**Hand-over after the customer visit: projector zoom lens**

The customer builds three-panel LCD projectors for halls and classrooms. Installers need one exchangeable, hand-set zoom lens in place of several fixed ones. Volume is 4,000 a year. Works cost may be 400 euros at most, tooling included.

**Picture**
- The panel is 16.3 mm wide. The lens must cover throw ratios from 1.7 to 2.7 at least.
- f/2 or faster at the wide end, f/2.8 or faster at the long end.
- Focus from 1.5 m to infinity.
- Picture shift uses the image out to 14.4 mm from the axis. Contrast should be 0.4 or more at 50 line pairs per mm all over it.

**Projector side (fixed)**
- The panel lies 74.3 mm behind the socket's seating face, behind a 30 mm prism of index 1.517.
- The bayonet socket centres a 76.4 mm spigot. Its springs pull on three lugs, 83 mm across, whose front faces lie 10.8 mm behind the seat. The lugs are 33, 43 and 33 degrees wide. A spring catch locks the twist.
- The projector's front panel stands 70 mm ahead of the seat and has a 100 mm opening. The lens goes in through it, and both controls stay in front of it.
- The socket has no electrical contacts.
- Up to 14 W of light leaves the prism. The air inside is filtered.

**Handling**
- Picture size and sharpness are set by hand, each within half a turn, at 0.1 to 0.4 N m.
- Settings must hold, also with the lens pointing straight down.
- Installers force things: allow 5 N m against either end stop, and a 100 N downward push on the size control.

**Limits**
- 115 mm diameter, 185 mm overall length, 0.95 kg.

**Design reasoning**

## What the throw, the light and the hands ask

The throw ratios need focal lengths from 1.7 × 16.3 = 27.7 mm to 2.7 × 16.3 = 44 mm. I take 24.5 to 48.5 mm, at f/1.7 to f/2.4.

At f/2.4 the lens passes (1.7/2.4)² = half of an f/1.7 beam. So up to 7 W of the 14 W ends up in the cells near the prism. How hot they and their rollers get isn't shown yet, and must be worked out before release.

A 5 N m twist on a stop at about 36.7 mm radius is 136 N. The 100 N push acts 92 mm ahead of the seat, which tips the mount with 9.2 N m.

## Thirteen elements, four moving groups

A front group of four elements sets the focus. Behind it, groups A (two elements), B (one), C (one) and D (three, with the aperture stop) move for the zoom. Two fixed elements face the prism. Group C has the longest cam, 53 mm, so cells must nest to keep the length down. A's front enters the front cell at the long end, and D's rear enters the rear cell at the wide end.

## One turn that moves four groups

Without contacts there is no motor, so a hand-turned cam barrel drives all groups. Each cell has three followers in straight slots of a fixed barrel and in curved slots of the cam barrel.

| Choice | Taken | Weighed against it | Why it loses |
|---|---|---|---|
| Place of the cam barrel | outside the fixed barrel | inside it | the ring's screws would need three 82° openings, 246° of the fixed barrel's 360° |
| Cam sweep | 84° | 60° | the steepest cam would stand at 62° to the circumference, not 53° |
| | | 110° | only 2 mm of wall would stay between the three copies; 84° leaves about 17 mm, where the ring's screws go |
| Focusing | front group only | whole lens | at 1.5 m it needs 48.5²/1500 = 1.6 mm at the long end but 0.4 mm at the wide end, so each zoom would spoil the focus |
| Focus thread | 4 mm lead, two starts | 1 mm lead | the 0.82 mm from infinity to 1.2 m would take 295°, not 74° |
| Cam barrel | milled aluminium | moulded | curved slots need many radial cores, and 0.5% shrinkage moves a 53 mm cam by 0.27 mm |

## A light turn without loose groups

The cam barrel runs on two greased lands, each 5 mm long, with 0.05 mm of gap a side as machined. The waist between them is 0.25 mm lower and dry. With 2 Pa s grease at 30°/s, the lands drag with 2 × 0.52 × 2π × (33.2 mm)³ × 10 mm / 0.05 mm = 0.05 N m. Anodising narrows the gap and raises this somewhat.

A wave washer presses the barrel back with 27 N, so end play doesn't shift the groups. Its friction is 0.12 × 27 N × 34.5 mm × 2 faces = 0.22 N m. Four moving groups of about 0.25 kg together turn the barrel with at most 2.5 N × 46 mm/rad = 0.11 N m when the lens points down, so the setting holds.

The acetal rollers are sorted in steps of 0.01 mm and picked for 0.005 to 0.02 mm of play in the anodised slots.

The focus thread's lead angle is 1.2°, so it locks itself. A greased O-ring, squeezed by 13%, adds an even drag and shuts out dust.

## Stops that spare the cams

The zoom stop is a screw on the fixed barrel, in a notch of the coupling ring. The twist goes from grip to coupling ring to screw, and never reaches the rollers. It allows 82°, a degree short of the slots' ends at each side. The focus stop allows 150°, or 1.67 mm. Its screw has six holes, 30° apart, so the range can be set to within 0.17 mm wherever the threads start.

The zoom stop's screw bends with about 136 N × 1.3 mm. On a 1.5 mm core that is roughly 530 MPa, so both stop screws are class 12.9, which yields near 1,080 MPa.

## Materials, set by heat, cost and volume

At 400 euros with thirteen ground elements, turned metal goes only where heat or fit demands it. The other large pieces are moulded, which also saves mass.

| Piece | Material | Process and what it asks |
|---|---|---|
| Focus ring, zoom ring | PC-ABS | moulded; grooves and ribs along the draw; radial holes drilled, which saves three slides a mould |
| Coupling ring | PC | moulded; slits open to the rear; radial holes and recesses cut afterwards |
| Mount | PBT-GF30 | moulded; a slide under each lug |
| Cells A, B, C | PBT-GF30 | moulded; glass bore and seat turned; lip formed hot |
| Cell D, rear cell | aluminium 6061-T4 | turned; 0.3 mm lip burnished over the glass, which needs the softer temper |
| Cam barrel | aluminium 6061-T6 | turned from tube; cams milled from one datum hole; clear anodised |
| Fixed barrel, focus cell, retainer, spacers, aperture stop | aluminium 6061-T6 | turned, with run-outs for the threads; the barrel's guide slots milled; black anodised |
| Rollers | acetal | turned, reamed, sorted |
| Shim, thrust washers | stainless 304 | laser cut |

Bought: the glass, wave washer, O-ring, brass bushes, flat washers, shoulder screws and small screws. The metric screws have dry locking patches, because liquid compound would crack the plastics.

## Order of assembly

1. Glaze the cells and form their lips.
2. Slide the washers and cam barrel onto the fixed barrel from the rear; screw in the rear cell on thread lock.
3. Bring in cells D, C, B and A from the front, one at a time on a two-pin plug. Each gets its followers, through both slots, before the next.
4. Stack the front group, close it with the retainer, and screw it in. Set the focus and fit its stop.
5. Fit the zoom stop, then the joined zoom and coupling rings from the rear.
6. Fit shim and mount, then the focus ring.
7. Project at both zoom ends and choose the shim, from 0.2 to 0.8 mm. Changing it disturbs no glass.

## Check against the brief

The model that follows still has the old glass, which the verdicts below ask to replace. That holds up its release, unless the buyer accepts the present corners and mass.

| Target | Verdict |
|---|---|
| Throw 1.7 to 2.7 | met: 1.5 to 3.0 |
| f/2 and f/2.8 | met: f/1.7 and f/2.4 |
| Focus from 1.5 m | met: 1.2 m to infinity takes 0.82 of 1.67 mm |
| Contrast 0.4 to 14.4 mm | missed: estimated at 0.5 to 0.7 inside 10 mm, but 0.1 to 0.2 in fully shifted corners; the glass must be recomputed for the outer field, which may cost a further element. Or would the buyer accept soft corners at full shift? |
| Socket, opening | met: spigot 76.4 mm, lugs 83 mm across and 10.8 mm behind the seat, panel 74.3 mm behind it; mount 90 mm across for the 100 mm opening, zoom ring 80 mm ahead of the seat, with the front panel at 70 |
| Half a turn | met: 82° and 150° |
| 0.1 to 0.4 N m | to be tested, cold and hot: estimated at 0.3 (zoom) and 0.2 (focus). The four cams are never steepest together, and average at most 27 mm/rad by the groups' weight. So lifting the groups with the lens upright adds 2.5 N × 27 mm/rad = 0.07 to the zoom, which makes 0.22 + 0.05 + 0.07 = 0.34; cold grease or pinched rollers come on top, and could take it past 0.4. So the wave washer must be softened to about 20 N, which takes off 0.06 and still holds with 0.17 against 0.11 |
| Holds pointing down | to be tested; the sums above say yes |
| 5 N m on the stops | to be tested: the screws bear it, but their round heads will mark the notch ends, of which the coupling ring's plastic ones need metal faces if their marks near the 0.6 mm that the spare degree leaves; the projector's catch must hold too, which the customer has to confirm |
| 100 N push | to be tested: the mount's worst screw carries about 100 N, or 30 MPa, but a hard squeeze can close the 0.9 mm gap between the rings; if they then rub, the zoom ring needs a thicker front wall. Do the socket's springs hold 9.2 N m? Their force must come from the customer |
| 115 × 185 mm | met: 101.2 × 164.3 mm, focus fully forward |
| 0.95 kg | missed: estimated at 1.02 kg, also over my own aim of 0.84 kg, as the dense glass alone weighs some 0.37 kg; less needs new glass and cells, so the recomputed set must also shed 70 g, even with a further element; it can give up the zoom range beyond 1.7 to 2.7 for that. If it can't, will the buyer take 1.02 kg, or more with the further element? |
| 400 euros | not costed; moulded rings, mount and cells, and cams without a mould, serve it, but glass, metalwork, assembly and the moulds' share at 4,000 a year must be priced before release |

Other trade-offs:
- The followers' remaining play can shift the image by about 0.05 mm at the long end when the zoom is reversed, so the picture is sized first and focused last.
- Heat in cell D can pinch its tightest rollers and add some 0.06 N m.
- The cam slots are open and rely on the projector's filtered air.

design.py (build123d, millimetres) builds the pieces and their assembly, and ends with product, the parts list, where each made piece names the folder of its shop programs. Its other words: bodies: what moves as one, the first standing still; joins: how the copies of a body hold; joints: a tree, each at 0 in the pose drawn; holds_by: the pair that keeps a setting, or hand, or load; flexible: thin and springy; stops: copies that meet at the end of a range; followers: pushed along until they touch; order: each copy with the way it comes from, and how far; show: about six seconds of the product at work; stands: false if it is held, hung or bolted down; mounted: what a wall, door or bench holds; pushed: stays until it is moved on; part_of: the larger machine; yearly: how many are made in a year; spec: the ratings, loads, sizes and flows of such a product; lead: screwed in along its way. Part 1 of 2:

FILE: design.py
"""Interchangeable 2x zoom lens for an LCD projector: 24.5 to 48.5 mm, f/1.7 to f/2.4, 13 elements in six groups.

Pieces are built about the optical axis z, which runs rearward from the front face. Angles count from the top.
"""
from collections import namedtuple
from math import cos, radians, sin, sqrt, tan

from build123d import *


THIRDS = (0, 120, 240)
UP, DOWN = (Align.CENTER, Align.CENTER, Align.MIN), (Align.CENTER, Align.CENTER, Align.MAX)
DRAFT = 1
LEAN = 0.01  # the least draft, as a slope
BLEND = 0.5  # inside corners of the mouldings

# Glass, ground to order: diameter, vertex, front radius, thickness, rear radius, index, Abbe number, clear radius of each face.
# A hollow face has a flat land outside its clear radius. In the moving groups the vertex counts from the rollers.
# Corrected for a panel at z = 218.8 behind a prism of 30 mm (index 1.517), but only out to 10 from the axis: the field from there to 14.4 must still be recomputed. Drawn focused at 3 m
Lens = namedtuple("Lens", "d z front thick rear index abbe front_clear rear_clear")
GLASS = {
    1: Lens(65, 2.6, 74.1, 1.9, 39.8, 1.847, 23.8, 31, 27.7),
    2: Lens(58, 15.0, 194, 7.6, -109, 1.850, 32.3, 27.7, 27.5),
    3: Lens(58, 22.9, 177, 1.9, 33.2, 1.697, 55.5, 23.8, 19.9),
    4: Lens(58, 37.4, -38.5, 1.9, -550, 1.497, 81.6, 20.6, 27.5),
    5: Lens(43, -17.2, 259, 4.0, -144, 1.850, 32.3, 20.5, 20.3),
    6: Lens(43, -2.7, 108, 3.5, 1120, 1.755, 52.3, 17.7, 18.8),
    7: Lens(42, 0, -55, 1.5, -65.4, 1.487, 70.2, 20, 19.8),
    8: Lens(42, -4.9, 55.6, 6.9, -170, 1.497, 81.6, 20, 19.4),
    9: Lens(39, -4.6, -139, 1.5, 53.5, 1.847, 23.8, 15.5, 16.1),
    10: Lens(39, 0.1, 266, 4.1, -101, 1.804, 46.6, 17.4, 18),
    11: Lens(39, 4.5, 145, 4.3, -127, 1.834, 37.2, 18, 18.5),
    12: Lens(42, 155.5, -45.8, 1.5, -132, 1.847, 23.8, 18, 19.7),
    13: Lens(42, 157.3, 248, 6.2, -59.7, 1.835, 42.7, 19.7, 20),
}
GLASS_PLAY, BEVEL = 0.03, 0.2  # play a side in the turned seats, protective bevel
# Each spacer, and the element that it follows; elements 3 and 4 meet land to land
SPACERS = {"Front spacer": 1, "Rear spacer": 2, "Spacer A": 5, "Aperture stop": 9, "Spacer D": 10, "End spacer": 12}
# Each cell's first and last element, and the end that they go in at (-1 front, 1 rear). A lip is then formed over them
CELLS = {"A": (5, 6, -1), "B": (7, 7, -1), "C": (8, 8, -1), "D": (9, 11, 1), "rear": (12, 13, 1)}
SHOULDER, LIP = 1.2, 0.5  # thicknesses
BURNISHED, METAL_LIP = ("D", "rear"), 0.3  # these lips are turned over cold, round the glass's bevel, at a radius of their thickness

# Cams: z of each group's rollers at even steps from the wide end to the long end
CAM_START, CAM_SWEEP, SLOT_W = 18, 84, 4
CAMS = {
    "A": (84.11, 79.73, 75.86, 72.36, 69.39, 66.96, 64.98, 63.37, 62.08, 61.08, 60.30, 59.75, 59.35),  # keeps the image plane still
    "B": (93.4, 92.9, 91.6, 88.4, 81.3, 73.0, 68.0),
    "C": (131.9, 121.9, 110.8, 100.1, 90.7, 83.5, 78.6),
    "D": (141.3, 136.0, 130.0, 124.1, 118.7, 114.5, 111.6),
}
ZOOM_SET, FOCUS_SET = -3, -2
GUIDE_AT = 90
CAM_R, CAM_BORE_R, CAM_FRONT, CAM_REAR = 35.75, 33.25, 52, 151
DATUM_D, DATUM_Z = 3, 146  # this hole pins the tube to an indexing arbor, which it stays on until all cams are cut

# Fixed barrel
BARREL_FRONT, THRUST_Z, BARREL_REAR = 20.5, 50, CAM_REAR
HEAD_R, JOURNAL_R, BARREL_BORE_R = 35.5, CAM_BORE_R - 0.05, 30.75
JOURNAL_FRONT, JOURNAL_L, WAIST_R, WAIST_RAMP = THRUST_Z + 4, 5, JOURNAL_R - 0.25, 1  # the cam barrel runs on a greased land at each end; the waist between them stays dry
ENTRY_R, SEAL_BORE_R, SEAL_FRONT, LEAD_IN = 33.5, 33, 28.2, 1.5  # the drag ring passes the notch free, and meets a whole cone behind it
NUT_FRONT, NUT_REAR, NUT_RELIEF = 33.5, 43.5, 47.5
GUIDE_FRONT, GUIDE_REAR = min(CAMS["A"]) - 0.5, max(CAMS["D"]) + 0.2
CHAMFER = 0.3

# Fine threads of the retainer and the rear cell
FINE_PITCH, RETAINER_D, END_THREAD_D = 0.5, 70, 63
THREAD_PLAY = 0.09  # the male threads are cut so much under size: a 6g allowance, and room for the anodising of both halves

# Helicoid, two starts
LEAD, STARTS, HELIX_R, HELIX_Z = 4, 2, 31.6, 35.5
CREST, ROOT, ROOT_W, FLANK = 0.35, 0.45, 0.8, 15

# Stops: a screw's head runs in a notch
STOP_AT, STOP_HEAD_D = 180, 3.8
FOCUS_SWEEP, STOP_Z, NOTCH_Z = 150, 23, 26.5  # 1.67 of travel; infinity to 1.2 m takes 0.82, and the rest is left for setting
STOP_HOLES = 6  # spread from one start to the next: with the focus set on a collimator, the screw takes the hole that lies right
ZOOM_SWEEP, ZOOM_STOP_AT, ZOOM_STOP_Z = CAM_SWEEP - 2, GUIDE_AT + STOP_AT - CAM_START - CAM_SWEEP / 2, 45.5

# Focus cell
NOSE_Z, NOSE_R, COLLAR_R, COLLAR_REAR = 7, 35.5, 42, 13
LAND_R, LAND_FRONT, LAND_REAR, NECK_R, NECK_REAR, SLEEVE_REAR = ENTRY_R - 0.05, 19, 25.2, SEAL_BORE_R - 0.1, 32, 44
ORING_D, ORING_CORD, ORING_Z, GLAND_R, GLAND_W = 63, 1.5, 30, 31.7, 2.2  # squeezed 13%
RETAINER_Z, RETAINER_RELIEF = 7.1, (9.5, 10.7)
SPANNER_W, SPANNER_DEPTH = 2, 0.7  # two slots in the retainer, behind the focus ring's lip

# Focus ring
FOCUS_LENGTH, FOCUS_WALL, FOCUS_SCREW_Z, FOCUS_SEAT_R = 29, 2.2, 10.5, 44.2
NOSE_RING_R, NOSE_CHAMFER, GRIP_FRONT, GRIP_FRONT_R, FOCUS_REAR_R = 44.3, 1.2, 6.5, 45.2, 46.3
MOUTH_R, LIP_R, LIP_Z, BAFFLES = 39.8, 33.7, 6.1, 12
LIP_RELIEF = 0.4  # room for the retainer
GROOVES, GROOVE_REAR, GROOVE_W, GROOVE_DEPTH = 120, 20.5, 1.4, 0.6

# Zoom ring
ZOOM_FRONT, ZOOM_CREST, ZOOM_SHOULDER, ZOOM_REAR = 24.7, 52.3, 55.5, 64.5
ZOOM_FRONT_R, ZOOM_R, ZOOM_REAR_R, ZOOM_BORE_R = 48.8, 50, 43, 47.2
RIBS, RIB_FRONT, RIB_H, RIB_FLANK, RIB_FRONT_W, RIB_REAR_W = 36, 31.7, 0.6, 0.4, 1.9, 2.7
ZOOM_SCREW_Z, ZOOM_SEAT_R, ZOOM_NOTCH_W, ZOOM_NOTCH_CORNER = 60.5, 43.2, 4.6, 2
THROAT_R, ZOOM_PAD_W, ZOOM_PAD_FRONT = 38.35, 7.6, 56.7

# Coupling ring: the screws spring its three tabs onto the cam barrel
COUPLING_R, COUPLING_REAR, RIM_L, RIM_DROP = 38, 73.3, 0.8, 0.4
TAB_W, SLIT_W, TAB_SCREW_Z, TAB_SEAT_R, RECESS_L, RECESS_W = 9.4, 2.2, 70, 37.2, 4, 3.6
RECESS_CORNER = 0.8
SKIRT_AT, SKIRT_SWEEP, SKIRT_H = 27, 60, 0.8
COUPLING_FRONT, BOSS_R, BOSS_W, BOSS_FRONT, BOSS_REAR = 43.5, 41.2, 4.6, 58, 62.5

# Moving cells; their rims and shoulders meet before their glass can
CELL_R, CELL_HALF, WALL, PIN_BOSS_D, PIN_BOSS_R = 30.6, 4.1, 2, 4.2, 22.8
METAL_WALL = 1.5  # cell D and the rear cell catch the light that the lens doesn't pass, up to 7 W, and so are aluminium
PLUG_D, PLUG_R, PLUG_HOLES = 2, 26, (60, 180)  # for the pins of the plug that holds a cell until its rollers are in

# Followers: a guide roller and a cam roller turn on the ground shoulder of one screw.
# Both are sorted in steps of 0.01 and picked for 0.005 to 0.02 of play in their anodised, greased slot, so that no group floats
PIN_D, PIN_L, PIN_SEAT_R, PIN_TAP = 2.5, 6, 28.9, 3.6
ROLLER_D, ROLLER_L, GUIDE_ROLLER_D, GUIDE_ROLLER_L, ROLLER_BORE, END_FLOAT = 3.97, 1.7, 3.96, 2.5, PIN_D + 0.01, 0.03

# Wave washer between two thrust washers: it holds the cam barrel back against the rear cell
SHEET, THRUST_D, THRUST_BORE = 0.5, 71.2, 66.6
WAVES, WAVE_T, WAVE_R, WAVE_W, WAVE_FREE = 4, 0.5, 34.5, 2.2, 2.4  # presses with 27 N; on greased faces the zoom turns with 0.3 N m
WAVE_BITE = 0.2  # drawn so far into each seat, not at its free height

# Rear cell and shim
END_FRONT, END_THREAD_REAR, END_RELIEF, END_BORE_R = 145.5, 148.6, 1.1, 25.5
PILOT_R, PILOT_PLAY, REAR_FLANGE_R, REGISTER_R, REGISTER_PLAY = 31.7, 0.03, 35.7, 23, 0.06
SHIM_Z, SHIM_D, SHIM_BORE, SHIM_HOLE = BARREL_REAR + WALL, 66, 46.4, 3  # the shim is chosen from 0.2 to 0.8 to set the back focus
BOLT_R, BOLTS, BOLT_CLEAR = 28.3, (45, 135, 225, 300), 2.7  # uneven, so that the mount goes back on as it was

# Mount: spigot and lugs mate with the projector maker's own bayonet, which is no public standard
MOUNT_FRONT, MOUNT_REAR, MOUNT_BORE_R, HOOD_R, SPIGOT_R = 134.7, 158, 36.15, 38.6, 38.2
FLANGE_FRONT, FLANGE_REAR, FLANGE_R = 141, 143.2, 44.3
BUSH_D, BUSH_L = 4, 3  # brass bushes carry the screws' load through the web
WEB_FRONT, WEB_REAR = SHIM_Z + SHEET, SHIM_Z + SHEET + BUSH_L
LUG_AT, LUG_R, LUG_FRONT, RAMP_SWEEP = 8, 41.5, 155.3, 5
LUG_SWEEPS = (33, 43, 33)  # the wide lug lets the lens in one way only
PAD_AT, PAD_SWEEP, PAD_R, PAD_H, CATCH_AT, CATCH_SWEEP, CATCH_RAMP = 81, 25, 44, 1.3, 62, 10, 30
INDEX_W, INDEX_TOP_W, INDEX_CORNER, INDEX_FRONT, INDEX_R, DOT_R, DOT_D = 9, 5, 2.2, 137.8, 45, 42, 2.6
POCKET_R, POCKET_D, POCKET_DEPTH = 41.5, 3.2, 3.6  # cores the index boss out from behind
PIN_HOLES, MARK_R, ARROW_AT = (-14, 68), 41.3, -61

# Pan head screws: thread, length, head diameter, head height
FOCUS_SCREW, TAB_SCREW, ZOOM_SCREW, ROLLER_SCREW = (2, 6, 3.5, 1), (2, 3.5, 3, 0.8), (2, 6, 3, 0.8), (1.6, 3, 3.5, 0.7)
MOUNT_SCREW, WASHER_D, WASHER_T = (2.5, 10, 5, 2.1), 6, 0.5
M2, M2_CLEAR, ZOOM_PILOT, SINK_D = 2, 2.2, 1.7, 4.2
TAP_DRILLS = {1.6: 1.25, 2: 1.6, 2.5: 2.05}
FOCUS_TAP, DRILL_PAST = 4.6, 0.8  # depths

AXIS_HEIGHT = ZOOM_R + RIB_H


def section(points):
    """An outline in a plane through the axis: (r, z), or (r, z, radius) for a rounded corner."""
    with BuildSketch(Plane.XZ) as outline:
        Polygon(*[point[:2] for point in points], align=None)
        for r, z, radius in [point for point in points if len(point) == 3]:
            fillet(outline.vertices().sort_by_distance((r, z, 0))[0], radius)
    return outline.sketch


def radial(angle, r, z):
    """A place at radius r whose own z points outward and whose x points rearward."""
    return Rot(0, 0, angle) * Location(Plane((r, 0, z), x_dir=(0, 0, 1), z_dir=(1, 0, 0)))


def around(r, z, angles=THIRDS):
    return [radial(angle, r, z) for angle in angles]


def clear_r(number, side):
    return getattr(GLASS[number], f"{side}_clear")


def face_z(number, side, r=None):
    """z of an element's "front" or "rear" face at radius r, or at its clear radius."""
    lens, clear = GLASS[number], clear_r(number, side)
    radius = getattr(lens, side)
    if r is None or (radius < 0) == (side == "front") and r > clear:
        r = clear
    return lens.z + lens.thick * (side == "rear") + radius * (1 - sqrt(1 - (r / radius) ** 2))


def cam_z(group, angle):
    """z of a cam at an angle of the cam barrel: a smooth cubic through its table."""
    table = CAMS[group]
    row = (3 * table[0] - 3 * table[1] + table[2], *table, 3 * table[-1] - 3 * table[-2] + table[-3])
    steps = (angle - CAM_START) / CAM_SWEEP * (len(table) - 1)
    k = min(max(int(steps), 0), len(table) - 2)
    (a, b, c, d), t = row[k:k + 4], steps - k
    return b + t * (c - a + t * (2 * a - 5 * b + 4 * c - d + t * (3 * b - 3 * c + d - a))) / 2


def cam_plane(group, angle):
    """The plane across a cam slot in the middle of the wall: x points outward, z along the slot."""
    r = (CAM_R + CAM_BORE_R) / 2
    rise = (cam_z(group, angle + 0.1) - cam_z(group, angle - 0.1)) / radians(0.2)
    return Plane(Rot(0, 0, angle) * Location(Plane((r, 0, cam_z(group, angle)), x_dir=(1, 0, 0), z_dir=(0, r, rise))))


def helicoid_grooves(side, z0, z1):
    """The grooves from z0 to z1 of the male (side 1) or female (side -1) helicoid."""
    pitch, depth = LEAD / STARTS, ROOT + CREST + 0.1
    root, mouth_w = HELIX_R - side * ROOT, ROOT_W + 2 * depth * tan(radians(FLANK))
    with BuildPart() as turn:
        groove = section([(root, -ROOT_W / 2), (root + side * depth, -mouth_w / 2), (root + side * depth, mouth_w / 2), (root, ROOT_W / 2)])
        sweep(groove, Helix(LEAD, LEAD / STARTS, HELIX_R), is_frenet=True)
    first = HELIX_Z + (side < 0) * pitch / 2
    heights = [first + k * pitch for k in range(-5, 8) if z0 - pitch - 1 < first + k * pitch < z1 + 1]
    return [Location((0, 0, z), (0, 0, angle)) * turn.part for z in heights for angle in range(0, 360, 360 // STARTS)]


def notch(sweep_angle):
    """The corners of a notch that lets a stop screw's head swing through this angle."""
    return [(Rot(0, 0, STOP_AT + side * sweep_angle / 2) * Pos(r, side * STOP_HEAD_D / 2)).position for side, r in ((-1, 20), (-1, 80), (0, 80), (1, 80), (1, 20))]


def zoom_notch():
    """The notch of one of the zoom ring's screws. It is open to the rear, and its floor and sides have draft that way."""
    half, length = ZOOM_NOTCH_W / 2, ZOOM_REAR + 1 - ZOOM_SCREW_Z
    with BuildPart() as room:
        with BuildSketch(radial(0, ZOOM_SEAT_R, ZOOM_SCREW_Z) * Rot(0, 0.6 * DRAFT, 0)) as floor:
            Polygon((-half, -half), (length, -half - 0.3), (length, half + 0.3), (-half, half), align=None)
            fillet(floor.vertices().group_by(Axis.X)[0], ZOOM_NOTCH_CORNER)
        extrude(amount=ZOOM_R - ZOOM_SEAT_R)
    return room.part


def tapped_hole(d, depth):
    """A blind tapped hole, from its mouth at z = 0."""
    r, end = TAP_DRILLS[d] / 2, -depth - DRILL_PAST
    with BuildPart() as hole:
        revolve(section([(0, 1), (d / 2, 1), (d / 2, -depth), (r, -depth), (r, end), (0, end - r / tan(radians(59)))]), Axis.Z)
    return hole.part


def bolt_places(z):
    return [Rot(0, 0, angle) * Pos(BOLT_R, 0, z) for angle in BOLTS]


def stop_places():
    return around(LAND_R, STOP_Z, [STOP_AT + k * 360 / STARTS / STOP_HOLES for k in range(STOP_HOLES)])


def plug_places():
    return [Rot(0, 0, angle) * Pos(PLUG_R, 0) for angle in PLUG_HOLES]


def make_element(number):
    lens, rim = GLASS[number], GLASS[number].d / 2
    with BuildPart() as glass:
        with BuildSketch(Plane.XZ) as outline:
            with BuildLine():
                for side, hollow in (("front", lens.front < 0), ("rear", lens.rear > 0)):
                    clear = clear_r(number, side) if hollow else rim
                    ThreePointArc(*[(r, face_z(number, side, r)) for r in (0, clear / 2, clear)])
                    if clear < rim:
                        Line(*[(r, face_z(number, side, r)) for r in (clear, rim)])
                for r in (0, rim):
                    Line((r, face_z(number, "front", r)), (r, face_z(number, "rear", r)))
            make_face()
            chamfer(outline.vertices().group_by(Axis.X)[-1], BEVEL)
        revolve(axis=Axis.Z)
    return glass.part


def make_focus_ring(drilled=True):
    step, slope = (MOUTH_R - LIP_R) / BAFFLES, (FOCUS_REAR_R - GRIP_FRONT_R) / (FOCUS_LENGTH - GRIP_FRONT)
    baffles = [(LIP_R + (k + out) * step, LIP_Z * (1 - (k + 1) / BAFFLES)) for k in range(BAFFLES) for out in (0.1, 1)]
    outside = [(NOSE_RING_R - 0.2 - NOSE_CHAMFER, 0, BLEND), (NOSE_RING_R - 0.2, NOSE_CHAMFER, BLEND), (NOSE_RING_R, GRIP_FRONT - 0.9), (GRIP_FRONT_R, GRIP_FRONT), (FOCUS_REAR_R, FOCUS_LENGTH)]
    inside = [(FOCUS_REAR_R - FOCUS_WALL, FOCUS_LENGTH), (GRIP_FRONT_R - FOCUS_WALL - 0.3, GRIP_FRONT), (COLLAR_R + 0.2, FOCUS_WALL, BLEND), (MOUTH_R + 0.8, FOCUS_WALL, BLEND), (LIP_R + 2.1, NOSE_Z), (LIP_R + 2 * LIP_RELIEF, NOSE_Z), (LIP_R, NOSE_Z - LIP_RELIEF), (LIP_R, LIP_Z)]
    with BuildPart() as groove:
        with BuildSketch(Plane.XY.offset(GRIP_FRONT - 1)):
            r = GRIP_FRONT_R - slope
            Polygon((r - GROOVE_DEPTH, GROOVE_W / 5), (r - GROOVE_DEPTH, -GROOVE_W / 5), (r + GROOVE_DEPTH, -GROOVE_W * 0.8), (r + GROOVE_DEPTH, GROOVE_W * 0.8), align=None)
        extrude(amount=(GROOVE_REAR - GRIP_FRONT + 1) * sqrt(1 + slope**2), dir=Vector(slope, 0, 1).normalized())
    with BuildPart() as ring:
        revolve(section(baffles + outside + inside), Axis.Z)
        with PolarLocations(0, GROOVES):
            add(groove.part, mode=Mode.SUBTRACT)
        with BuildSketch(Plane.XY.offset(FOCUS_WALL)):  # pads that bear on the focus cell
            with PolarLocations(COLLAR_R - 0.06, len(THIRDS)):
                Rectangle(1.7, 6, align=(Align.MIN, Align.CENTER))
        extrude(amount=COLLAR_REAR - FOCUS_WALL, taper=DRAFT * 0.6)
        if drilled:
            with Locations(*around(FOCUS_SEAT_R, FOCUS_SCREW_Z)):
                Cylinder(SINK_D / 2, 3, align=UP, mode=Mode.SUBTRACT)
                Hole(M2_CLEAR / 2, 3)
    return ring.part


def make_zoom_ring(drilled=True):
    outside = [(ZOOM_FRONT_R, ZOOM_FRONT, BLEND), (ZOOM_R, ZOOM_CREST), (ZOOM_R - 0.15, ZOOM_SHOULDER, 4), (ZOOM_REAR_R, ZOOM_REAR, BLEND)]
    inside = [(ZOOM_BORE_R + 0.1, ZOOM_FRONT), (ZOOM_BORE_R - 0.35, ZOOM_SHOULDER - 0.5, 2), (BOSS_R + 0.7, BOSS_REAR, BLEND), (THROAT_R, BOSS_REAR), (THROAT_R + 0.05, ZOOM_REAR)]
    with BuildPart() as rib:
        for z, width in ((RIB_FRONT, RIB_FRONT_W), (ZOOM_CREST, RIB_REAR_W)):
            r = ZOOM_FRONT_R + (ZOOM_R - ZOOM_FRONT_R) * (z - ZOOM_FRONT) / (ZOOM_CREST - ZOOM_FRONT)
            with BuildSketch(Plane.XY.offset(z)) as profile:
                Polygon((r - 0.2, -width / 2), (r + RIB_H, -width / 2 + RIB_FLANK), (r + RIB_H, width / 2 - RIB_FLANK), (r - 0.2, width / 2), align=None)
                fillet(profile.vertices().group_by(Axis.X)[-1], BLEND)
        loft(ruled=True)
    with BuildPart() as room:
        revolve(section([(0, ZOOM_FRONT), *inside, (0, ZOOM_REAR)]), Axis.Z)
        with BuildSketch(Plane.XY.offset(BOSS_REAR)):  # pads that bear on the coupling ring
            with PolarLocations(BOSS_R, len(THIRDS)):
                Rectangle(8, ZOOM_PAD_W, align=(Align.MIN, Align.CENTER))
        extrude(amount=ZOOM_PAD_FRONT - BOSS_REAR, taper=DRAFT * 0.6, mode=Mode.SUBTRACT)
    with BuildPart() as ring:
        revolve(section([(0, ZOOM_FRONT), *outside, (0, ZOOM_REAR)]), Axis.Z)
        add(room.part, mode=Mode.SUBTRACT)
        with PolarLocations(0, RIBS):
            add(rib.part)
        with PolarLocations(0, len(THIRDS)):
            add(zoom_notch(), mode=Mode.SUBTRACT)
        if drilled:
            with Locations(*around(ZOOM_SEAT_R, ZOOM_SCREW_Z)):
                Hole(M2_CLEAR / 2, 3)
    return ring.part

def make_coupling_ring(drilled=True):
    def wall(z):
        lean = LEAN * abs(z - BOSS_REAR)
        return [(CAM_R + 0.08 + lean, z), (COUPLING_R + 0.1 - lean, z)]

    def rim(z):
        return [wall(z - RIM_L)[1], (COUPLING_R - RIM_DROP, z), wall(z)[0]]

    with BuildPart() as ring:
        inner, outer = wall(BOSS_REAR)
        revolve(section([*wall(COUPLING_FRONT), outer, *rim(COUPLING_REAR), inner]), Axis.Z)
        for angle in THIRDS:
            revolve(Rot(0, 0, angle + SKIRT_AT) * section(wall(COUPLING_REAR - RIM_L) + rim(COUPLING_REAR + SKIRT_H)), Axis.Z, SKIRT_SWEEP)
        with BuildSketch(Plane.XY.offset(BOSS_REAR)):
            with PolarLocations(BOSS_R - 0.02, len(THIRDS)):
                Rectangle(BOSS_R - COUPLING_R + 1, BOSS_W, align=(Align.MAX, Align.CENTER))
        extrude(amount=BOSS_FRONT - BOSS_REAR, taper=DRAFT * 0.6)
        with BuildSketch(Plane.XY.offset(COUPLING_REAR)):
            with PolarLocations(CAM_R, len(THIRDS)):
                with GridLocations(0, TAB_W + SLIT_W, 1, 2):
                    Rectangle(8, SLIT_W + 0.1)
        extrude(amount=ZOOM_REAR - COUPLING_REAR, taper=DRAFT, mode=Mode.SUBTRACT)
        with BuildSketch(Plane.XY.offset(COUPLING_FRONT)):
            Polygon(*notch(ZOOM_SWEEP + 0.1), align=None)
        extrude(amount=ZOOM_STOP_Z + 2.5 - COUPLING_FRONT, dir=(0, 0, 1), taper=DRAFT * 0.6, mode=Mode.SUBTRACT)
        if drilled:
            with BuildSketch(*around(TAB_SEAT_R, TAB_SCREW_Z)):
                RectangleRounded(RECESS_L, RECESS_W, RECESS_CORNER)
            extrude(amount=2, mode=Mode.SUBTRACT)
            with Locations(*around(TAB_SEAT_R, TAB_SCREW_Z)):
                Hole(M2_CLEAR / 2, 3)
            with Locations(*around(BOSS_R, ZOOM_SCREW_Z)):
                Hole(ZOOM_PILOT / 2, 6)
    return ring.part


def cam_slot(group):
    """The room that a roller sweeps out along one cam."""
    depth, planes = CAM_R - CAM_BORE_R + 1.5, [cam_plane(group, CAM_START + CAM_SWEEP * k / 24) for k in range(25)]
    with BuildPart() as slot:
        for plane in planes:
            with BuildSketch(plane):
                Rectangle(depth, SLOT_W)
        loft()
        for plane, way in ((planes[0], -1), (planes[-1], 1)):
            with BuildSketch(plane):
                Rectangle(depth, SLOT_W / 2, align=(Align.CENTER, Align.MIN))
            revolve(axis=Axis(plane.origin, plane.x_dir * way), revolution_arc=180)
    return slot.part


def cam_wall(r, way):
    return [(r + way * CHAMFER, CAM_FRONT), (r, CAM_FRONT + CHAMFER), (r, CAM_REAR - CHAMFER), (r + way * CHAMFER, CAM_REAR)]


def make_cam_barrel():
    with BuildPart() as barrel:
        revolve(section(cam_wall(CAM_R, -1) + cam_wall(CAM_BORE_R, 1)[::-1]), Axis.Z)
        for slot in [cam_slot(group) for group in CAMS]:
            with PolarLocations(0, len(THIRDS)):
                add(slot, mode=Mode.SUBTRACT)
        with Locations(*around(CAM_R, TAB_SCREW_Z)):
            Cylinder(M2 / 2, 8, mode=Mode.SUBTRACT)
        with Locations(radial(0, CAM_R, DATUM_Z)):
            Cylinder(DATUM_D / 2, 8, mode=Mode.SUBTRACT)
    return barrel.part


def barrel_outside():
    front, rear = JOURNAL_FRONT + JOURNAL_L, BARREL_REAR - JOURNAL_L
    waist = [(JOURNAL_R, front), (WAIST_R, front + WAIST_RAMP), (WAIST_R, rear - WAIST_RAMP), (JOURNAL_R, rear)]
    return [(HEAD_R - CHAMFER, BARREL_FRONT), (HEAD_R, BARREL_FRONT + CHAMFER), (HEAD_R, THRUST_Z), (JOURNAL_R - 0.05, THRUST_Z), (JOURNAL_R - 0.05, JOURNAL_FRONT),
            (JOURNAL_R, JOURNAL_FRONT), *waist, (JOURNAL_R, BARREL_REAR - CHAMFER), (JOURNAL_R - CHAMFER, BARREL_REAR)]


def barrel_inside():
    crest, relief, thread = HELIX_R - CREST, HELIX_R + ROOT + 0.15, END_THREAD_D / 2
    seal = [(ENTRY_R + CHAMFER, BARREL_FRONT), (ENTRY_R, BARREL_FRONT + CHAMFER), (ENTRY_R, SEAL_FRONT - LEAD_IN), (SEAL_BORE_R, SEAL_FRONT), (SEAL_BORE_R, NUT_FRONT)]
    nut = [(relief, NUT_FRONT), (crest, NUT_FRONT + relief - crest), (crest, NUT_REAR), (relief, NUT_REAR), (relief, NUT_RELIEF), (crest, NUT_RELIEF), (BARREL_BORE_R, THRUST_Z)]
    end = [(BARREL_BORE_R, END_FRONT - END_RELIEF), (thread + 0.1, END_FRONT - END_RELIEF), (thread + 0.1, END_FRONT), (thread, END_FRONT), (thread, END_THREAD_REAR + 0.2),
           (PILOT_R, END_THREAD_REAR + 0.4), (PILOT_R, BARREL_REAR - 0.2), (PILOT_R + 0.2, BARREL_REAR)]
    return seal + nut + end


def make_fixed_barrel():
    with BuildPart() as barrel:
        revolve(section(barrel_outside() + barrel_inside()[::-1]), Axis.Z)
        add(helicoid_grooves(-1, NUT_FRONT, NUT_REAR), mode=Mode.SUBTRACT)
        with BuildSketch(*around(BARREL_BORE_R - 1, (GUIDE_FRONT + GUIDE_REAR) / 2, [GUIDE_AT + angle for angle in THIRDS])):
            SlotCenterToCenter(GUIDE_REAR - GUIDE_FRONT, SLOT_W)
        extrude(amount=5, mode=Mode.SUBTRACT)
        with BuildSketch(Plane.XY.offset(BARREL_FRONT)):
            Polygon(*notch(FOCUS_SWEEP), align=None)
        extrude(amount=NOTCH_Z - BARREL_FRONT, mode=Mode.SUBTRACT)
        with Locations(radial(ZOOM_STOP_AT, HEAD_R, ZOOM_STOP_Z)):
            Cylinder(M2 / 2, 8, mode=Mode.SUBTRACT)
    return barrel.part


def focus_cell_outside():
    crest, relief = HELIX_R + CREST, HELIX_R - ROOT - 0.15
    gland = [(NECK_R, ORING_Z - GLAND_W / 2), (GLAND_R, ORING_Z - GLAND_W / 2), (GLAND_R, ORING_Z + GLAND_W / 2), (NECK_R, ORING_Z + GLAND_W / 2)]
    return [(COLLAR_R, NOSE_Z), (COLLAR_R, COLLAR_REAR), (NOSE_R, COLLAR_REAR), (NOSE_R, LAND_FRONT), (LAND_R, LAND_FRONT), (LAND_R, LAND_REAR - CHAMFER), (NECK_R, LAND_REAR), *gland,
            (NECK_R, NECK_REAR), (relief, NECK_REAR), (relief, HELIX_Z), (crest, HELIX_Z), (crest, SLEEVE_REAR - crest + relief), (relief, SLEEVE_REAR)]


def focus_cell_inside():
    thread, first, second = RETAINER_D / 2, GLASS[1].d / 2 + GLASS_PLAY, GLASS[2].d / 2 + GLASS_PLAY
    (start, end), step, seat, ledge = RETAINER_RELIEF, face_z(2, "front") + 0.4, face_z(4, "rear"), clear_r(4, "rear")
    return [(thread + 0.1, NOSE_Z), (thread, NOSE_Z + 0.1), (thread, start), (thread + 0.1, start), (thread + 0.1, end), (first + CHAMFER, end), (first, end + 0.5), (first, step),
            (second + CHAMFER, step), (second, step + 0.5), (second, seat), (ledge, seat), (ledge, SLEEVE_REAR)]


def make_focus_cell():
    with BuildPart() as cell:
        revolve(section(focus_cell_outside() + focus_cell_inside()[::-1]), Axis.Z)
        add(helicoid_grooves(1, HELIX_Z, SLEEVE_REAR), mode=Mode.SUBTRACT)
        with Locations(*around(COLLAR_R, FOCUS_SCREW_Z)):
            add(tapped_hole(M2, FOCUS_TAP), mode=Mode.SUBTRACT)
        with Locations(*stop_places()):
            Cylinder(M2 / 2, 10, mode=Mode.SUBTRACT)
    return cell.part


def retainer_outline():
    bore, seat, rim = clear_r(1, "front"), face_z(1, "front"), RETAINER_D / 2
    return [(bore + 0.8, RETAINER_Z), (rim, RETAINER_Z), (rim, seat - CHAMFER), (rim - CHAMFER, seat), (bore, seat), (bore, seat - 0.5)]


def make_retainer():
    with BuildPart() as ring:
        revolve(section(retainer_outline()), Axis.Z)
        with BuildSketch(Plane.XY.offset(RETAINER_Z)):
            with PolarLocations(LIP_R, 2):
                SlotOverall(3 * SPANNER_W, SPANNER_W, align=(Align.MIN, Align.CENTER))
        extrude(amount=SPANNER_DEPTH, mode=Mode.SUBTRACT)
    return ring.part


def spacer_outline(name):
    before = SPACERS[name]
    rim, front, rear = GLASS[before].d / 2, face_z(before, "rear"), face_z(before + 1, "front")
    return [(clear_r(before, "rear"), front), (rim, front), (rim, rear), (clear_r(before + 1, "front"), rear)]


def make_spacer(name):
    with BuildPart() as spacer:
        revolve(section(spacer_outline(name)), Axis.Z)
    return spacer.part


def cell_seat(group):
    """A cell's inside, from the back of its shoulder, along the bore and round the formed lip, to the lip's root."""
    first, last, way = CELLS[group]
    seated, outer = [(first, "front"), (last, "rear")][::way]
    bore, ledge, seat, clear, tip = GLASS[first].d / 2 + GLASS_PLAY, clear_r(*seated), face_z(*seated), clear_r(*outer), face_z(*outer)
    edge = face_z(*outer, bore)
    back, root = seat - way * SHOULDER, edge
    if way < 0:  # neither lies inside a moulded cell's web
        back, root = max(back, WALL / 2), min(root, -WALL / 2)
    lip, inner_bend, outer_bend = LIP, (), ()
    if group in BURNISHED:  # the thin wall starts ahead of its bend
        lip, inner_bend, outer_bend, root = METAL_LIP, (METAL_LIP,), (2 * METAL_LIP,), edge - way * METAL_LIP
    return [(ledge, back), (ledge, seat), (bore, seat), (bore, edge, *inner_bend), (clear, tip), (clear, tip + way * lip), (bore + lip, edge + way * lip, *outer_bend), (bore + lip, root)]


def follower_holes():
    with BuildPart() as holes:
        with Locations(*around(PIN_SEAT_R, 0)):
            Cylinder(PIN_D / 2, PIN_L, align=UP)
            add(tapped_hole(ROLLER_SCREW[0], PIN_TAP))
        with Locations(*plug_places()):
            Cylinder(PLUG_D / 2, 3 * CELL_HALF)
    return holes.part


def make_cell(group, inside=None, drilled=True):
    """Cell A, B or C, moulded; its lip is formed hot."""
    inside, tube = inside or cell_seat(group), cell_seat(group)[2][0] + WALL

    def half(way, end):
        web, rim = way * WALL / 2, way * CELL_HALF
        hub = [(tube - LEAN * abs(end), end), (tube, web, BLEND)] if abs(end) > 0.9 * WALL else []
        return [*hub, (CELL_R - WALL, web, BLEND), (CELL_R - WALL + 0.05, rim), (CELL_R - CHAMFER, rim), (CELL_R - 0.04, rim - way * BLEND)]

    with BuildPart() as cell:
        revolve(section(inside + half(-1, inside[-1][1]) + [(CELL_R, 0)] + half(1, inside[0][1])[::-1]), Axis.Z)
        with Locations(*around(PIN_BOSS_R, 0)):
            Cylinder(PIN_BOSS_D / 2, CELL_R - 1 - PIN_BOSS_R, align=UP)
        if drilled:
            add(follower_holes(), mode=Mode.SUBTRACT)
    return cell.part


def cell_d_outside():
    (_, back), _, (bore, _), *_, (_, root) = cell_seat("D")
    tube, rear = bore + METAL_WALL, PIN_BOSS_D / 2
    return [(tube, root), (tube, rear, BLEND), (CELL_R - CHAMFER, rear), (CELL_R, rear - CHAMFER), (CELL_R, CHAMFER - CELL_HALF), (CELL_R - CHAMFER, -CELL_HALF), (tube, -CELL_HALF, BLEND), (tube, back)]


def make_cell_d(inside=None):
    """Turned; its lip is burnished."""
    with BuildPart() as cell:
        revolve(section((inside or cell_seat("D")) + cell_d_outside()), Axis.Z)
        add(follower_holes(), mode=Mode.SUBTRACT)
    return cell.part


def rear_cell_outside():
    (_, back), *_, (_, root) = cell_seat("rear")
    thread, pilot, relief = END_THREAD_D / 2, PILOT_R - PILOT_PLAY, END_THREAD_REAR + END_RELIEF
    return [(REGISTER_R, root), (REGISTER_R, SHIM_Z), (REAR_FLANGE_R, SHIM_Z), (REAR_FLANGE_R, BARREL_REAR), (pilot, BARREL_REAR), (pilot, relief), (thread - 0.4, relief), (thread - 0.4, END_THREAD_REAR),
            (thread, END_THREAD_REAR), (thread, END_FRONT + CHAMFER), (thread - CHAMFER, END_FRONT), (END_BORE_R, END_FRONT), (END_BORE_R, back)]


def make_rear_cell(inside=None):
    """It is screwed into the fixed barrel by a pin spanner, on thread lock, and stays there when the shim is changed."""
    with BuildPart() as cell:
        revolve(section((inside or cell_seat("rear")) + rear_cell_outside()), Axis.Z)
        with Locations(*bolt_places(SHIM_Z)):
            Hole(MOUNT_SCREW[0] / 2, SHIM_Z - END_FRONT)
    return cell.part


def make_ring(d, bore, length):
    """A roller, washer or bush."""
    with BuildPart() as ring:
        with BuildSketch():
            Circle(d / 2)
            Circle(bore / 2, mode=Mode.SUBTRACT)
        extrude(amount=length)
    return ring.part


def make_shim():
    with BuildPart() as shim:
        add(make_ring(SHIM_D, SHIM_BORE, SHEET))
        with Locations(*bolt_places(SHEET)):
            Hole(SHIM_HOLE / 2, SHEET)
    return shim.part


def lug_face(r):
    return LUG_FRONT + 2 * LEAN * (r - SPIGOT_R)


def make_lug(sweep_angle):
    with BuildPart() as lug:
        revolve(section([(SPIGOT_R - 1, lug_face(SPIGOT_R - 1)), (LUG_R, lug_face(LUG_R)), (LUG_R - 0.05, MOUNT_REAR), (SPIGOT_R - 1, MOUNT_REAR)]), Axis.Z, sweep_angle)
        with BuildSketch(Plane.XY.offset(MOUNT_REAR)):  # the nose that leads it behind the socket's spring
            Polygon((SPIGOT_R - 0.6, -0.5), (LUG_R + 2, -0.5), Vector(LUG_R + 0.2, 0).rotate(Axis.Z, RAMP_SWEEP), align=None)
        extrude(amount=4, dir=(0, 0, -1), mode=Mode.SUBTRACT)
    return lug.part


def make_mount():
    outside = [(HOOD_R, MOUNT_FRONT), (HOOD_R + 0.2, FLANGE_FRONT, BLEND), (FLANGE_R - 0.04, FLANGE_FRONT), (FLANGE_R, FLANGE_REAR), (SPIGOT_R, FLANGE_REAR + 0.1, 2 * BLEND), (SPIGOT_R - 0.2, MOUNT_REAR - 0.5), (SPIGOT_R - 0.7, MOUNT_REAR)]
    inside = [(MOUNT_BORE_R, MOUNT_REAR), (MOUNT_BORE_R - 0.1, WEB_REAR, 2 * BLEND), (REGISTER_R + REGISTER_PLAY + 0.03, WEB_REAR), (REGISTER_R + REGISTER_PLAY, WEB_FRONT), (MOUNT_BORE_R, WEB_FRONT, BLEND), (MOUNT_BORE_R + 0.2, MOUNT_FRONT)]
    pad = section([(SPIGOT_R - 1, FLANGE_REAR), (PAD_R, FLANGE_REAR), (PAD_R - 0.1, FLANGE_REAR + PAD_H), (SPIGOT_R - 1, FLANGE_REAR + PAD_H)])
    with BuildPart() as catch:  # the socket's catch rides up this block's ramp, and drops behind it
        revolve(pad, Axis.Z, CATCH_SWEEP)
        with BuildSketch(Plane.YZ):
            Polygon((0, FLANGE_REAR + 0.1), (PAD_H / tan(radians(CATCH_RAMP)), FLANGE_REAR + PAD_H + 0.1), (0, FLANGE_REAR + PAD_H + 0.1), align=None)
        extrude(amount=FLANGE_R, dir=(1, 0, 0), mode=Mode.SUBTRACT)
    with BuildPart() as index:
        with BuildSketch(Plane.XY.offset(FLANGE_REAR)) as boss:
            foot = MOUNT_BORE_R + 0.5
            Polygon((foot, -INDEX_W / 2), (INDEX_R, -INDEX_TOP_W / 2), (INDEX_R, INDEX_TOP_W / 2), (foot, INDEX_W / 2), align=None)
            fillet(boss.vertices().group_by(Axis.X)[-1], INDEX_CORNER)
        extrude(amount=INDEX_FRONT - FLANGE_REAR, taper=DRAFT)
        fillet(index.faces().sort_by(Axis.Z)[0].edges(), 2 * BLEND)
    with BuildPart() as mount:
        revolve(section(outside + inside), Axis.Z)
        for angle, sweep_angle in zip(THIRDS, LUG_SWEEPS):  # lugs and seating pads
            add(Rot(0, 0, LUG_AT + angle) * make_lug(sweep_angle))
            revolve(Rot(0, 0, PAD_AT + angle) * pad, Axis.Z, PAD_SWEEP)
        add(Rot(0, 0, CATCH_AT) * catch.part)
        add(index.part)
        with BuildSketch(Plane.XY.offset(FLANGE_REAR + 0.2)):
            with Locations((POCKET_R, 0)):
                Circle(POCKET_D / 2)
        extrude(amount=-POCKET_DEPTH - 0.2, taper=DRAFT, mode=Mode.SUBTRACT)
        with Locations((DOT_R, 0, INDEX_FRONT)):
            Hole(DOT_D / 2, 0.3)
        with BuildSketch(Plane.XY.offset(FLANGE_FRONT)):
            with PolarLocations(MARK_R, 1, ARROW_AT):
                Polygon((1.5, 0), (0, 1), (0, 0.4), (-1.5, 0.4), (-1.5, -0.4), (0, -0.4), (0, -1), align=None)
        extrude(amount=0.3, mode=Mode.SUBTRACT)
        with Locations(*[Rot(0, 0, angle) * Pos(MARK_R, 0, FLANGE_FRONT) for angle in PIN_HOLES]):
            Hole(0.6, 1)
        with Locations(*bolt_places(WEB_REAR)):
            Hole(BUSH_D / 2, BUSH_L)
    return mount.part


def make_wave_washer():
    swing, points = (CAM_FRONT - THRUST_Z - 2 * SHEET - WAVE_T) / 2 + WAVE_BITE, 8 * WAVES
    rims = [Edge.make_spline([Vector(r, 0, swing * cos(radians(45 * k)) - WAVE_T / 2).rotate(Axis.Z, 360 * k / points) for k in range(points)], periodic=True)
            for r in (WAVE_R - WAVE_W / 2, WAVE_R + WAVE_W / 2)]
    with BuildPart() as washer:
        add(Solid.extrude(Face.make_surface_from_curves(*rims), (0, 0, WAVE_T)))
    return washer.part


def make_oring():
    with BuildPart() as ring:
        Torus((ORING_D + ORING_CORD) / 2, ORING_CORD / 2)
    return ring.part


def make_screw(d, length, head_d, head_h, socket=False, shoulder=0):
    with BuildPart() as screw:
        Cylinder(head_d / 2, head_h, align=UP)
        fillet(screw.edges().sort_by(Axis.Z)[-1], 0.2 if socket else head_h / 2)
        Cylinder(d / 2, shoulder + length, align=DOWN)
        if shoulder:
            Cylinder(PIN_D / 2, shoulder, align=DOWN)
        with BuildSketch(Plane.XY.offset(head_h)):
            if socket:
                RegularPolygon(0.75, 6, major_radius=False)
            else:
                Rectangle(d, d / 4)
                Rectangle(d / 4, d)
        extrude(amount=-0.7 * head_h, mode=Mode.SUBTRACT)
    return screw.part


if __name__ == "__main__":
    fixed = Location(Plane((0, 0, AXIS_HEIGHT), x_dir=(0, 0, 1), z_dir=(1, 0, 0)))
    zoom = fixed * Rot(0, 0, ZOOM_SET)
    focus = fixed * Location((0, 0, LEAD * FOCUS_SET / 360), (0, 0, FOCUS_SET))
    slid = {group: fixed * Location((0, 0, cam_z(group, GUIDE_AT - ZOOM_SET)), (0, 0, GUIDE_AT)) for group in CAMS}

    roller, guide_roller = make_ring(ROLLER_D, ROLLER_BORE, ROLLER_L), make_ring(GUIDE_ROLLER_D, ROLLER_BORE, GUIDE_ROLLER_L)
    washer, bush, thrust_washer = make_ring(WASHER_D, BOLT_CLEAR, WASHER_T), make_ring(BUSH_D, BOLT_CLEAR, BUSH_L), make_ring(THRUST_D, THRUST_BORE, SHEET)
    roller_screw, mount_screw, stop_screw = make_screw(*ROLLER_SCREW, socket=True, shoulder=PIN_L), make_screw(*MOUNT_SCREW), make_screw(M2, 3, STOP_HEAD_D, 2, socket=True)
    focus_screw, tab_screw, zoom_screw = make_screw(*FOCUS_SCREW), make_screw(*TAB_SCREW), make_screw(*ZOOM_SCREW)
    assembly = Compound(children=[
        fixed * make_fixed_barrel(),  # Fixed barrel-1
        fixed * make_mount(),  # Mount-1
        fixed * make_rear_cell(),  # Rear cell-1
        fixed * make_element(12),  # Element 12-1
        fixed * make_spacer("End spacer"),  # End spacer-1
        fixed * make_element(13),  # Element 13-1
        fixed * Pos(0, 0, SHIM_Z) * make_shim(),  # Shim-1
        fixed * Pos(0, 0, (THRUST_Z + CAM_FRONT) / 2) * make_wave_washer(),  # Wave washer-1
        *[fixed * Pos(0, 0, z) * thrust_washer for z in (THRUST_Z, CAM_FRONT - SHEET)],  # Thrust washer
        *[fixed * place * bush for place in bolt_places(WEB_FRONT)],  # Bush
        *[fixed * place * washer for place in bolt_places(WEB_REAR)],  # Washer
        *[fixed * place * mount_screw for place in bolt_places(WEB_REAR + WASHER_T)],  # Mount screw
        zoom * make_cam_barrel(),  # Cam barrel-1
        zoom * make_coupling_ring(),  # Coupling ring-1
        zoom * make_zoom_ring(),  # Zoom ring-1
        *[zoom * place * tab_screw for place in around(TAB_SEAT_R, TAB_SCREW_Z)],  # Tab screw
        *[zoom * place * zoom_screw for place in around(ZOOM_SEAT_R, ZOOM_SCREW_Z)],  # Zoom ring screw
        focus * make_focus_cell(),  # Focus cell-1
        focus * make_focus_ring(),  # Focus ring-1
        focus * make_retainer(),  # Retainer-1
        focus * make_spacer("Front spacer"),  # Front spacer-1
        focus * make_spacer("Rear spacer"),  # Rear spacer-1
        focus * make_element(1),  # Element 1-1
        focus * make_element(2),  # Element 2-1
        focus * make_element(3),  # Element 3-1
        focus * make_element(4),  # Element 4-1
        focus * Pos(0, 0, ORING_Z) * make_oring(),  # Drag ring-1
        focus * radial(STOP_AT, LAND_R, STOP_Z) * stop_screw,  # Stop screw-1
        fixed * radial(ZOOM_STOP_AT, HEAD_R, ZOOM_STOP_Z) * stop_screw,  # Stop screw-2
        *[focus * place * focus_screw for place in around(FOCUS_SEAT_R, FOCUS_SCREW_Z)],  # Focus ring screw
        slid["A"] * make_cell("A"),  # Cell A-1
        slid["A"] * make_element(5),  # Element 5-1
        slid["A"] * make_spacer("Spacer A"),  # Spacer A-1
        slid["A"] * make_element(6),  # Element 6-1
        slid["B"] * make_cell("B"),  # Cell B-1
        slid["B"] * make_element(7),  # Element 7-1
        slid["C"] * make_cell("C"),  # Cell C-1
        slid["C"] * make_element(8),  # Element 8-1
        slid["D"] * make_cell_d(),  # Cell D-1
        slid["D"] * make_element(9),  # Element 9-1
        slid["D"] * make_spacer("Aperture stop"),  # Aperture stop-1
        slid["D"] * make_element(10),  # Element 10-1
        slid["D"] * make_spacer("Spacer D"),  # Spacer D-1
        slid["D"] * make_element(11),  # Element 11-1
        *[slid[group] * place * guide_roller for group in CAMS for place in around(CELL_R + END_FLOAT, 0)],  # Guide roller
        *[slid[group] * place * roller for group in CAMS for place in around(CELL_R + GUIDE_ROLLER_L + 2 * END_FLOAT, 0)],  # Roller
        *[slid[group] * place * roller_screw for group in CAMS for place in around(PIN_SEAT_R + PIN_L, 0)],  # Roller screw
    ])


def copies(name, count=3, first=1):
    return [f"{name}-{k}" for k in range(first, first + count)]


def stack(first, last, way):
    """Elements and spacers in the order that they go in at this end."""
    spacer = {number: [f"{name}-1"] for name, number in SPACERS.items()}
    return [name for number in range(first, last + 1) for name in [f"Element {number}-1", *spacer.get(number, [])]][::way]


def cell(group):
    return "Rear cell-1" if group == "rear" else f"Cell {group}-1"


def made(name, material, finish, **more):
    return {name: {"folder": name.lower().replace(" ", "_"), "material": material, "finish": finish, **more}}


def thread(male, d, pitch, z0, z1):
    return [{"male": male, "d": d, "pitch": pitch, "from": [0, 0, z0], "to": [0, 0, z1]}]


def small_screw(kind, sizes, pitch):
    return {"bought": f"miniature cross-recess pan head {kind}{sizes[0]}x{sizes[1]}", "material": "steel", "finish": "blackened steel", "threads": thread(True, sizes[0], pitch, 0, -sizes[1])}


def outward(angle):
    return [0, -sin(radians(angle)), cos(radians(angle))]


def put(names, way, distance):
    return [{"put": [name], "from": way, "travel": distance} for name in names]


def put_around(names, turned):
    return [{"put": [name], "from": outward(turned + angle), "travel": 15} for name, angle in zip(names, THIRDS)]


def glaze(group):
    return {"group": f"group {group}", "steps": [{"put": [cell(group)]}, *put(stack(*CELLS[group]), [CELLS[group][2], 0, 0], 25)]}


def travel(group, turn):
    """How far its cams move a group when the zoom ring is turned."""
    return cam_z(group, GUIDE_AT - ZOOM_SET - turn) - cam_z(group, GUIDE_AT - ZOOM_SET)


def slide(group):
    run = [travel(group, GUIDE_AT - ZOOM_SET - angle) for angle in range(CAM_START, CAM_START + CAM_SWEEP + 1)]
    return {"name": f"slide {group}", "type": "slide", "on": "frame", "moves": f"group {group}",
            "at": [cam_z(group, GUIDE_AT - ZOOM_SET), 0, AXIS_HEIGHT], "axis": REAR, "range": [min(run), max(run)]}


def zoom_step(turn):
    return {"move": {"zoom": turn, **{f"slide {group}": travel(group, turn) for group in CAMS}}, "seconds": 0.09, "steady": True}


ALUMINIUM, MALLEABLE, FILLED = "aluminium 6061-T6", "aluminium 6061-T4", "PBT-GF30"
GREY, BLACK, BLACK_METAL = "#8e9091 plastic", "#1c1c1c plastic", "black anodised"
FRONT, REAR, CENTRE = [-1, 0, 0], [1, 0, 0], [0, 0, AXIS_HEIGHT]
GUIDE_ROLLERS, ROLLERS, ROLLER_SCREWS = [{group: copies(name, first=3 * k + 1) for k, group in enumerate(CAMS)} for name in ("Guide roller", "Roller", "Roller screw")]
ZOOM_RANGE = [ZOOM_STOP_AT - STOP_AT - ZOOM_SET + side * ZOOM_SWEEP / 2 for side in (-1, 1)]
FOCUS_RANGE = [-FOCUS_SWEEP / 2 - FOCUS_SET, FOCUS_SWEEP / 2 - FOCUS_SET]

product = {
    "name": "Projector zoom lens",
    "yearly": 4000,
    "pieces": {
        **made("Focus ring", "PC-ABS", GREY),
        **made("Zoom ring", "PC-ABS", GREY),
        **made("Coupling ring", "PC", BLACK),
        **made("Mount", FILLED, BLACK),
        **{name: piece for group in "ABC" for name, piece in made(f"Cell {group}", FILLED, BLACK, set=True).items()},
        **made("Cell D", MALLEABLE, BLACK_METAL, set=True),
        **made("Rear cell", MALLEABLE, BLACK_METAL, set=True, threads=thread(True, END_THREAD_D, FINE_PITCH, END_FRONT + CHAMFER, END_THREAD_REAR)),
        **made("Cam barrel", ALUMINIUM, "aluminium"),  # clear anodised; its ends, its slots and the two lands that it runs on get a light damping grease (2 Pa s) that doesn't outgas
        **made("Fixed barrel", ALUMINIUM, BLACK_METAL, threads=thread(False, END_THREAD_D, FINE_PITCH, END_FRONT, END_THREAD_REAR)),
        **made("Focus cell", ALUMINIUM, BLACK_METAL, threads=thread(False, RETAINER_D, FINE_PITCH, NOSE_Z + 0.1, RETAINER_RELIEF[0])),
        **made("Retainer", ALUMINIUM, BLACK_METAL, threads=thread(True, RETAINER_D, FINE_PITCH, RETAINER_Z + SPANNER_DEPTH, face_z(1, "front") - CHAMFER)),
        **{name: piece for spacer in SPACERS for name, piece in made(spacer, ALUMINIUM, BLACK_METAL).items()},
        **made("Roller", "acetal (POM)", BLACK),
        **made("Guide roller", "acetal (POM)", BLACK),
        **made("Thrust washer", "stainless steel 304", "stainless steel"),
        **made("Shim", "stainless steel 304", "stainless steel"),
        **{f"Element {number}": {"bought": f"coated glass lens {lens.d} x {lens.thick}, radii {lens.front} and {lens.rear}, index {lens.index}, Abbe number {lens.abbe}", "material": "glass", "finish": "clear"} for number, lens in GLASS.items()},
        "Wave washer": {"bought": f"wave spring washer {2 * WAVE_R - WAVE_W} x {2 * WAVE_R + WAVE_W} x {WAVE_T}, {WAVES} waves, {WAVE_FREE} high when free", "material": "spring steel", "finish": "blackened steel", "flexible": True},  # a spring maker's, to order
        "Drag ring": {"bought": f"O-ring {ORING_D}x{ORING_CORD}, NBR 50 Shore A, greased", "material": "rubber NBR", "finish": "black rubber"},  # the focus turns with 0.2 N m
        "Bush": {"bought": f"brass spacer sleeve {BUSH_D} x {BOLT_CLEAR} x {BUSH_L}, knurled", "material": "brass", "finish": "brass"},
        "Washer": {"bought": "ISO7089 M2.5", "finish": "blackened steel"},
        # All metric screws have a dry locking patch: liquid compound would crack the plastics.
        "Mount screw": {"bought": "ISO7045 M2.5x10", "finish": "blackened steel"},
        "Stop screw": {"bought": "ISO4762 M2x3", "finish": "blackened steel"},  # class 12.9
        "Focus ring screw": small_screw("screw M", FOCUS_SCREW, 0.4),
        "Tab screw": small_screw("screw M", TAB_SCREW, 0.4),
        "Zoom ring screw": small_screw("tapping screw ", ZOOM_SCREW, -0.6),
        "Roller screw": {"bought": f"low-head socket shoulder screw, shoulder {PIN_D} x {PIN_L}, thread M{ROLLER_SCREW[0]} x {ROLLER_SCREW[1]}", "material": "steel", "finish": "blackened steel",
                         "threads": thread(True, ROLLER_SCREW[0], 0.35, -PIN_L, -PIN_L - ROLLER_SCREW[1])},
    },
    "bodies": {
        "frame": ["Fixed barrel-1", "Mount-1"],
        "zoom ring": ["Cam barrel-1", "Coupling ring-1", "Zoom ring-1", *copies("Tab screw"), *copies("Zoom ring screw")],
        "front group": ["Focus cell-1", "Focus ring-1", "Retainer-1", "Drag ring-1", "Stop screw-1", *stack(1, 4, -1), *copies("Focus ring screw")],
        **{f"group {group}": [cell(group), *stack(*CELLS[group]), *GUIDE_ROLLERS[group], *ROLLERS[group], *ROLLER_SCREWS[group]] for group in CAMS},
    },
    "joins": [
        *[[cell(group), stack(*CELLS[group])[-1], "stake"] for group in CELLS],
        *[[bush, "Mount-1", "press"] for bush in copies("Bush", len(BOLTS))],
        ["Rear cell-1", "Fixed barrel-1", "glue"],  # thread lock
    ],
    "joints": [
        {"name": "zoom", "type": "hinge", "on": "frame", "moves": "zoom ring", "at": [CAM_FRONT, 0, AXIS_HEIGHT], "axis": REAR, "range": ZOOM_RANGE, "holds_by": ["Thrust washer-2", "Cam barrel-1"]},
        {"name": "focus", "type": "screw", "on": "frame", "moves": "front group", "at": [HELIX_Z, 0, AXIS_HEIGHT], "axis": REAR, "pitch": LEAD, "range": FOCUS_RANGE, "holds_by": ["Drag ring-1", "Fixed barrel-1"]},
        *[slide(group) for group in reversed(CAMS)],
    ],
    "followers": [{"joint": f"slide {group}", "between": [ROLLERS[group][0], "Cam barrel-1"], "pushed": True} for group in reversed(CAMS)],  # all three rollers of a group bear
    "stops": [
        *[{"joint": "zoom", "at": end, "between": ["Coupling ring-1", "Stop screw-2"]} for end in ZOOM_RANGE],
        *[{"joint": "focus", "at": end, "between": ["Stop screw-1", "Fixed barrel-1"]} for end in FOCUS_RANGE],
    ],
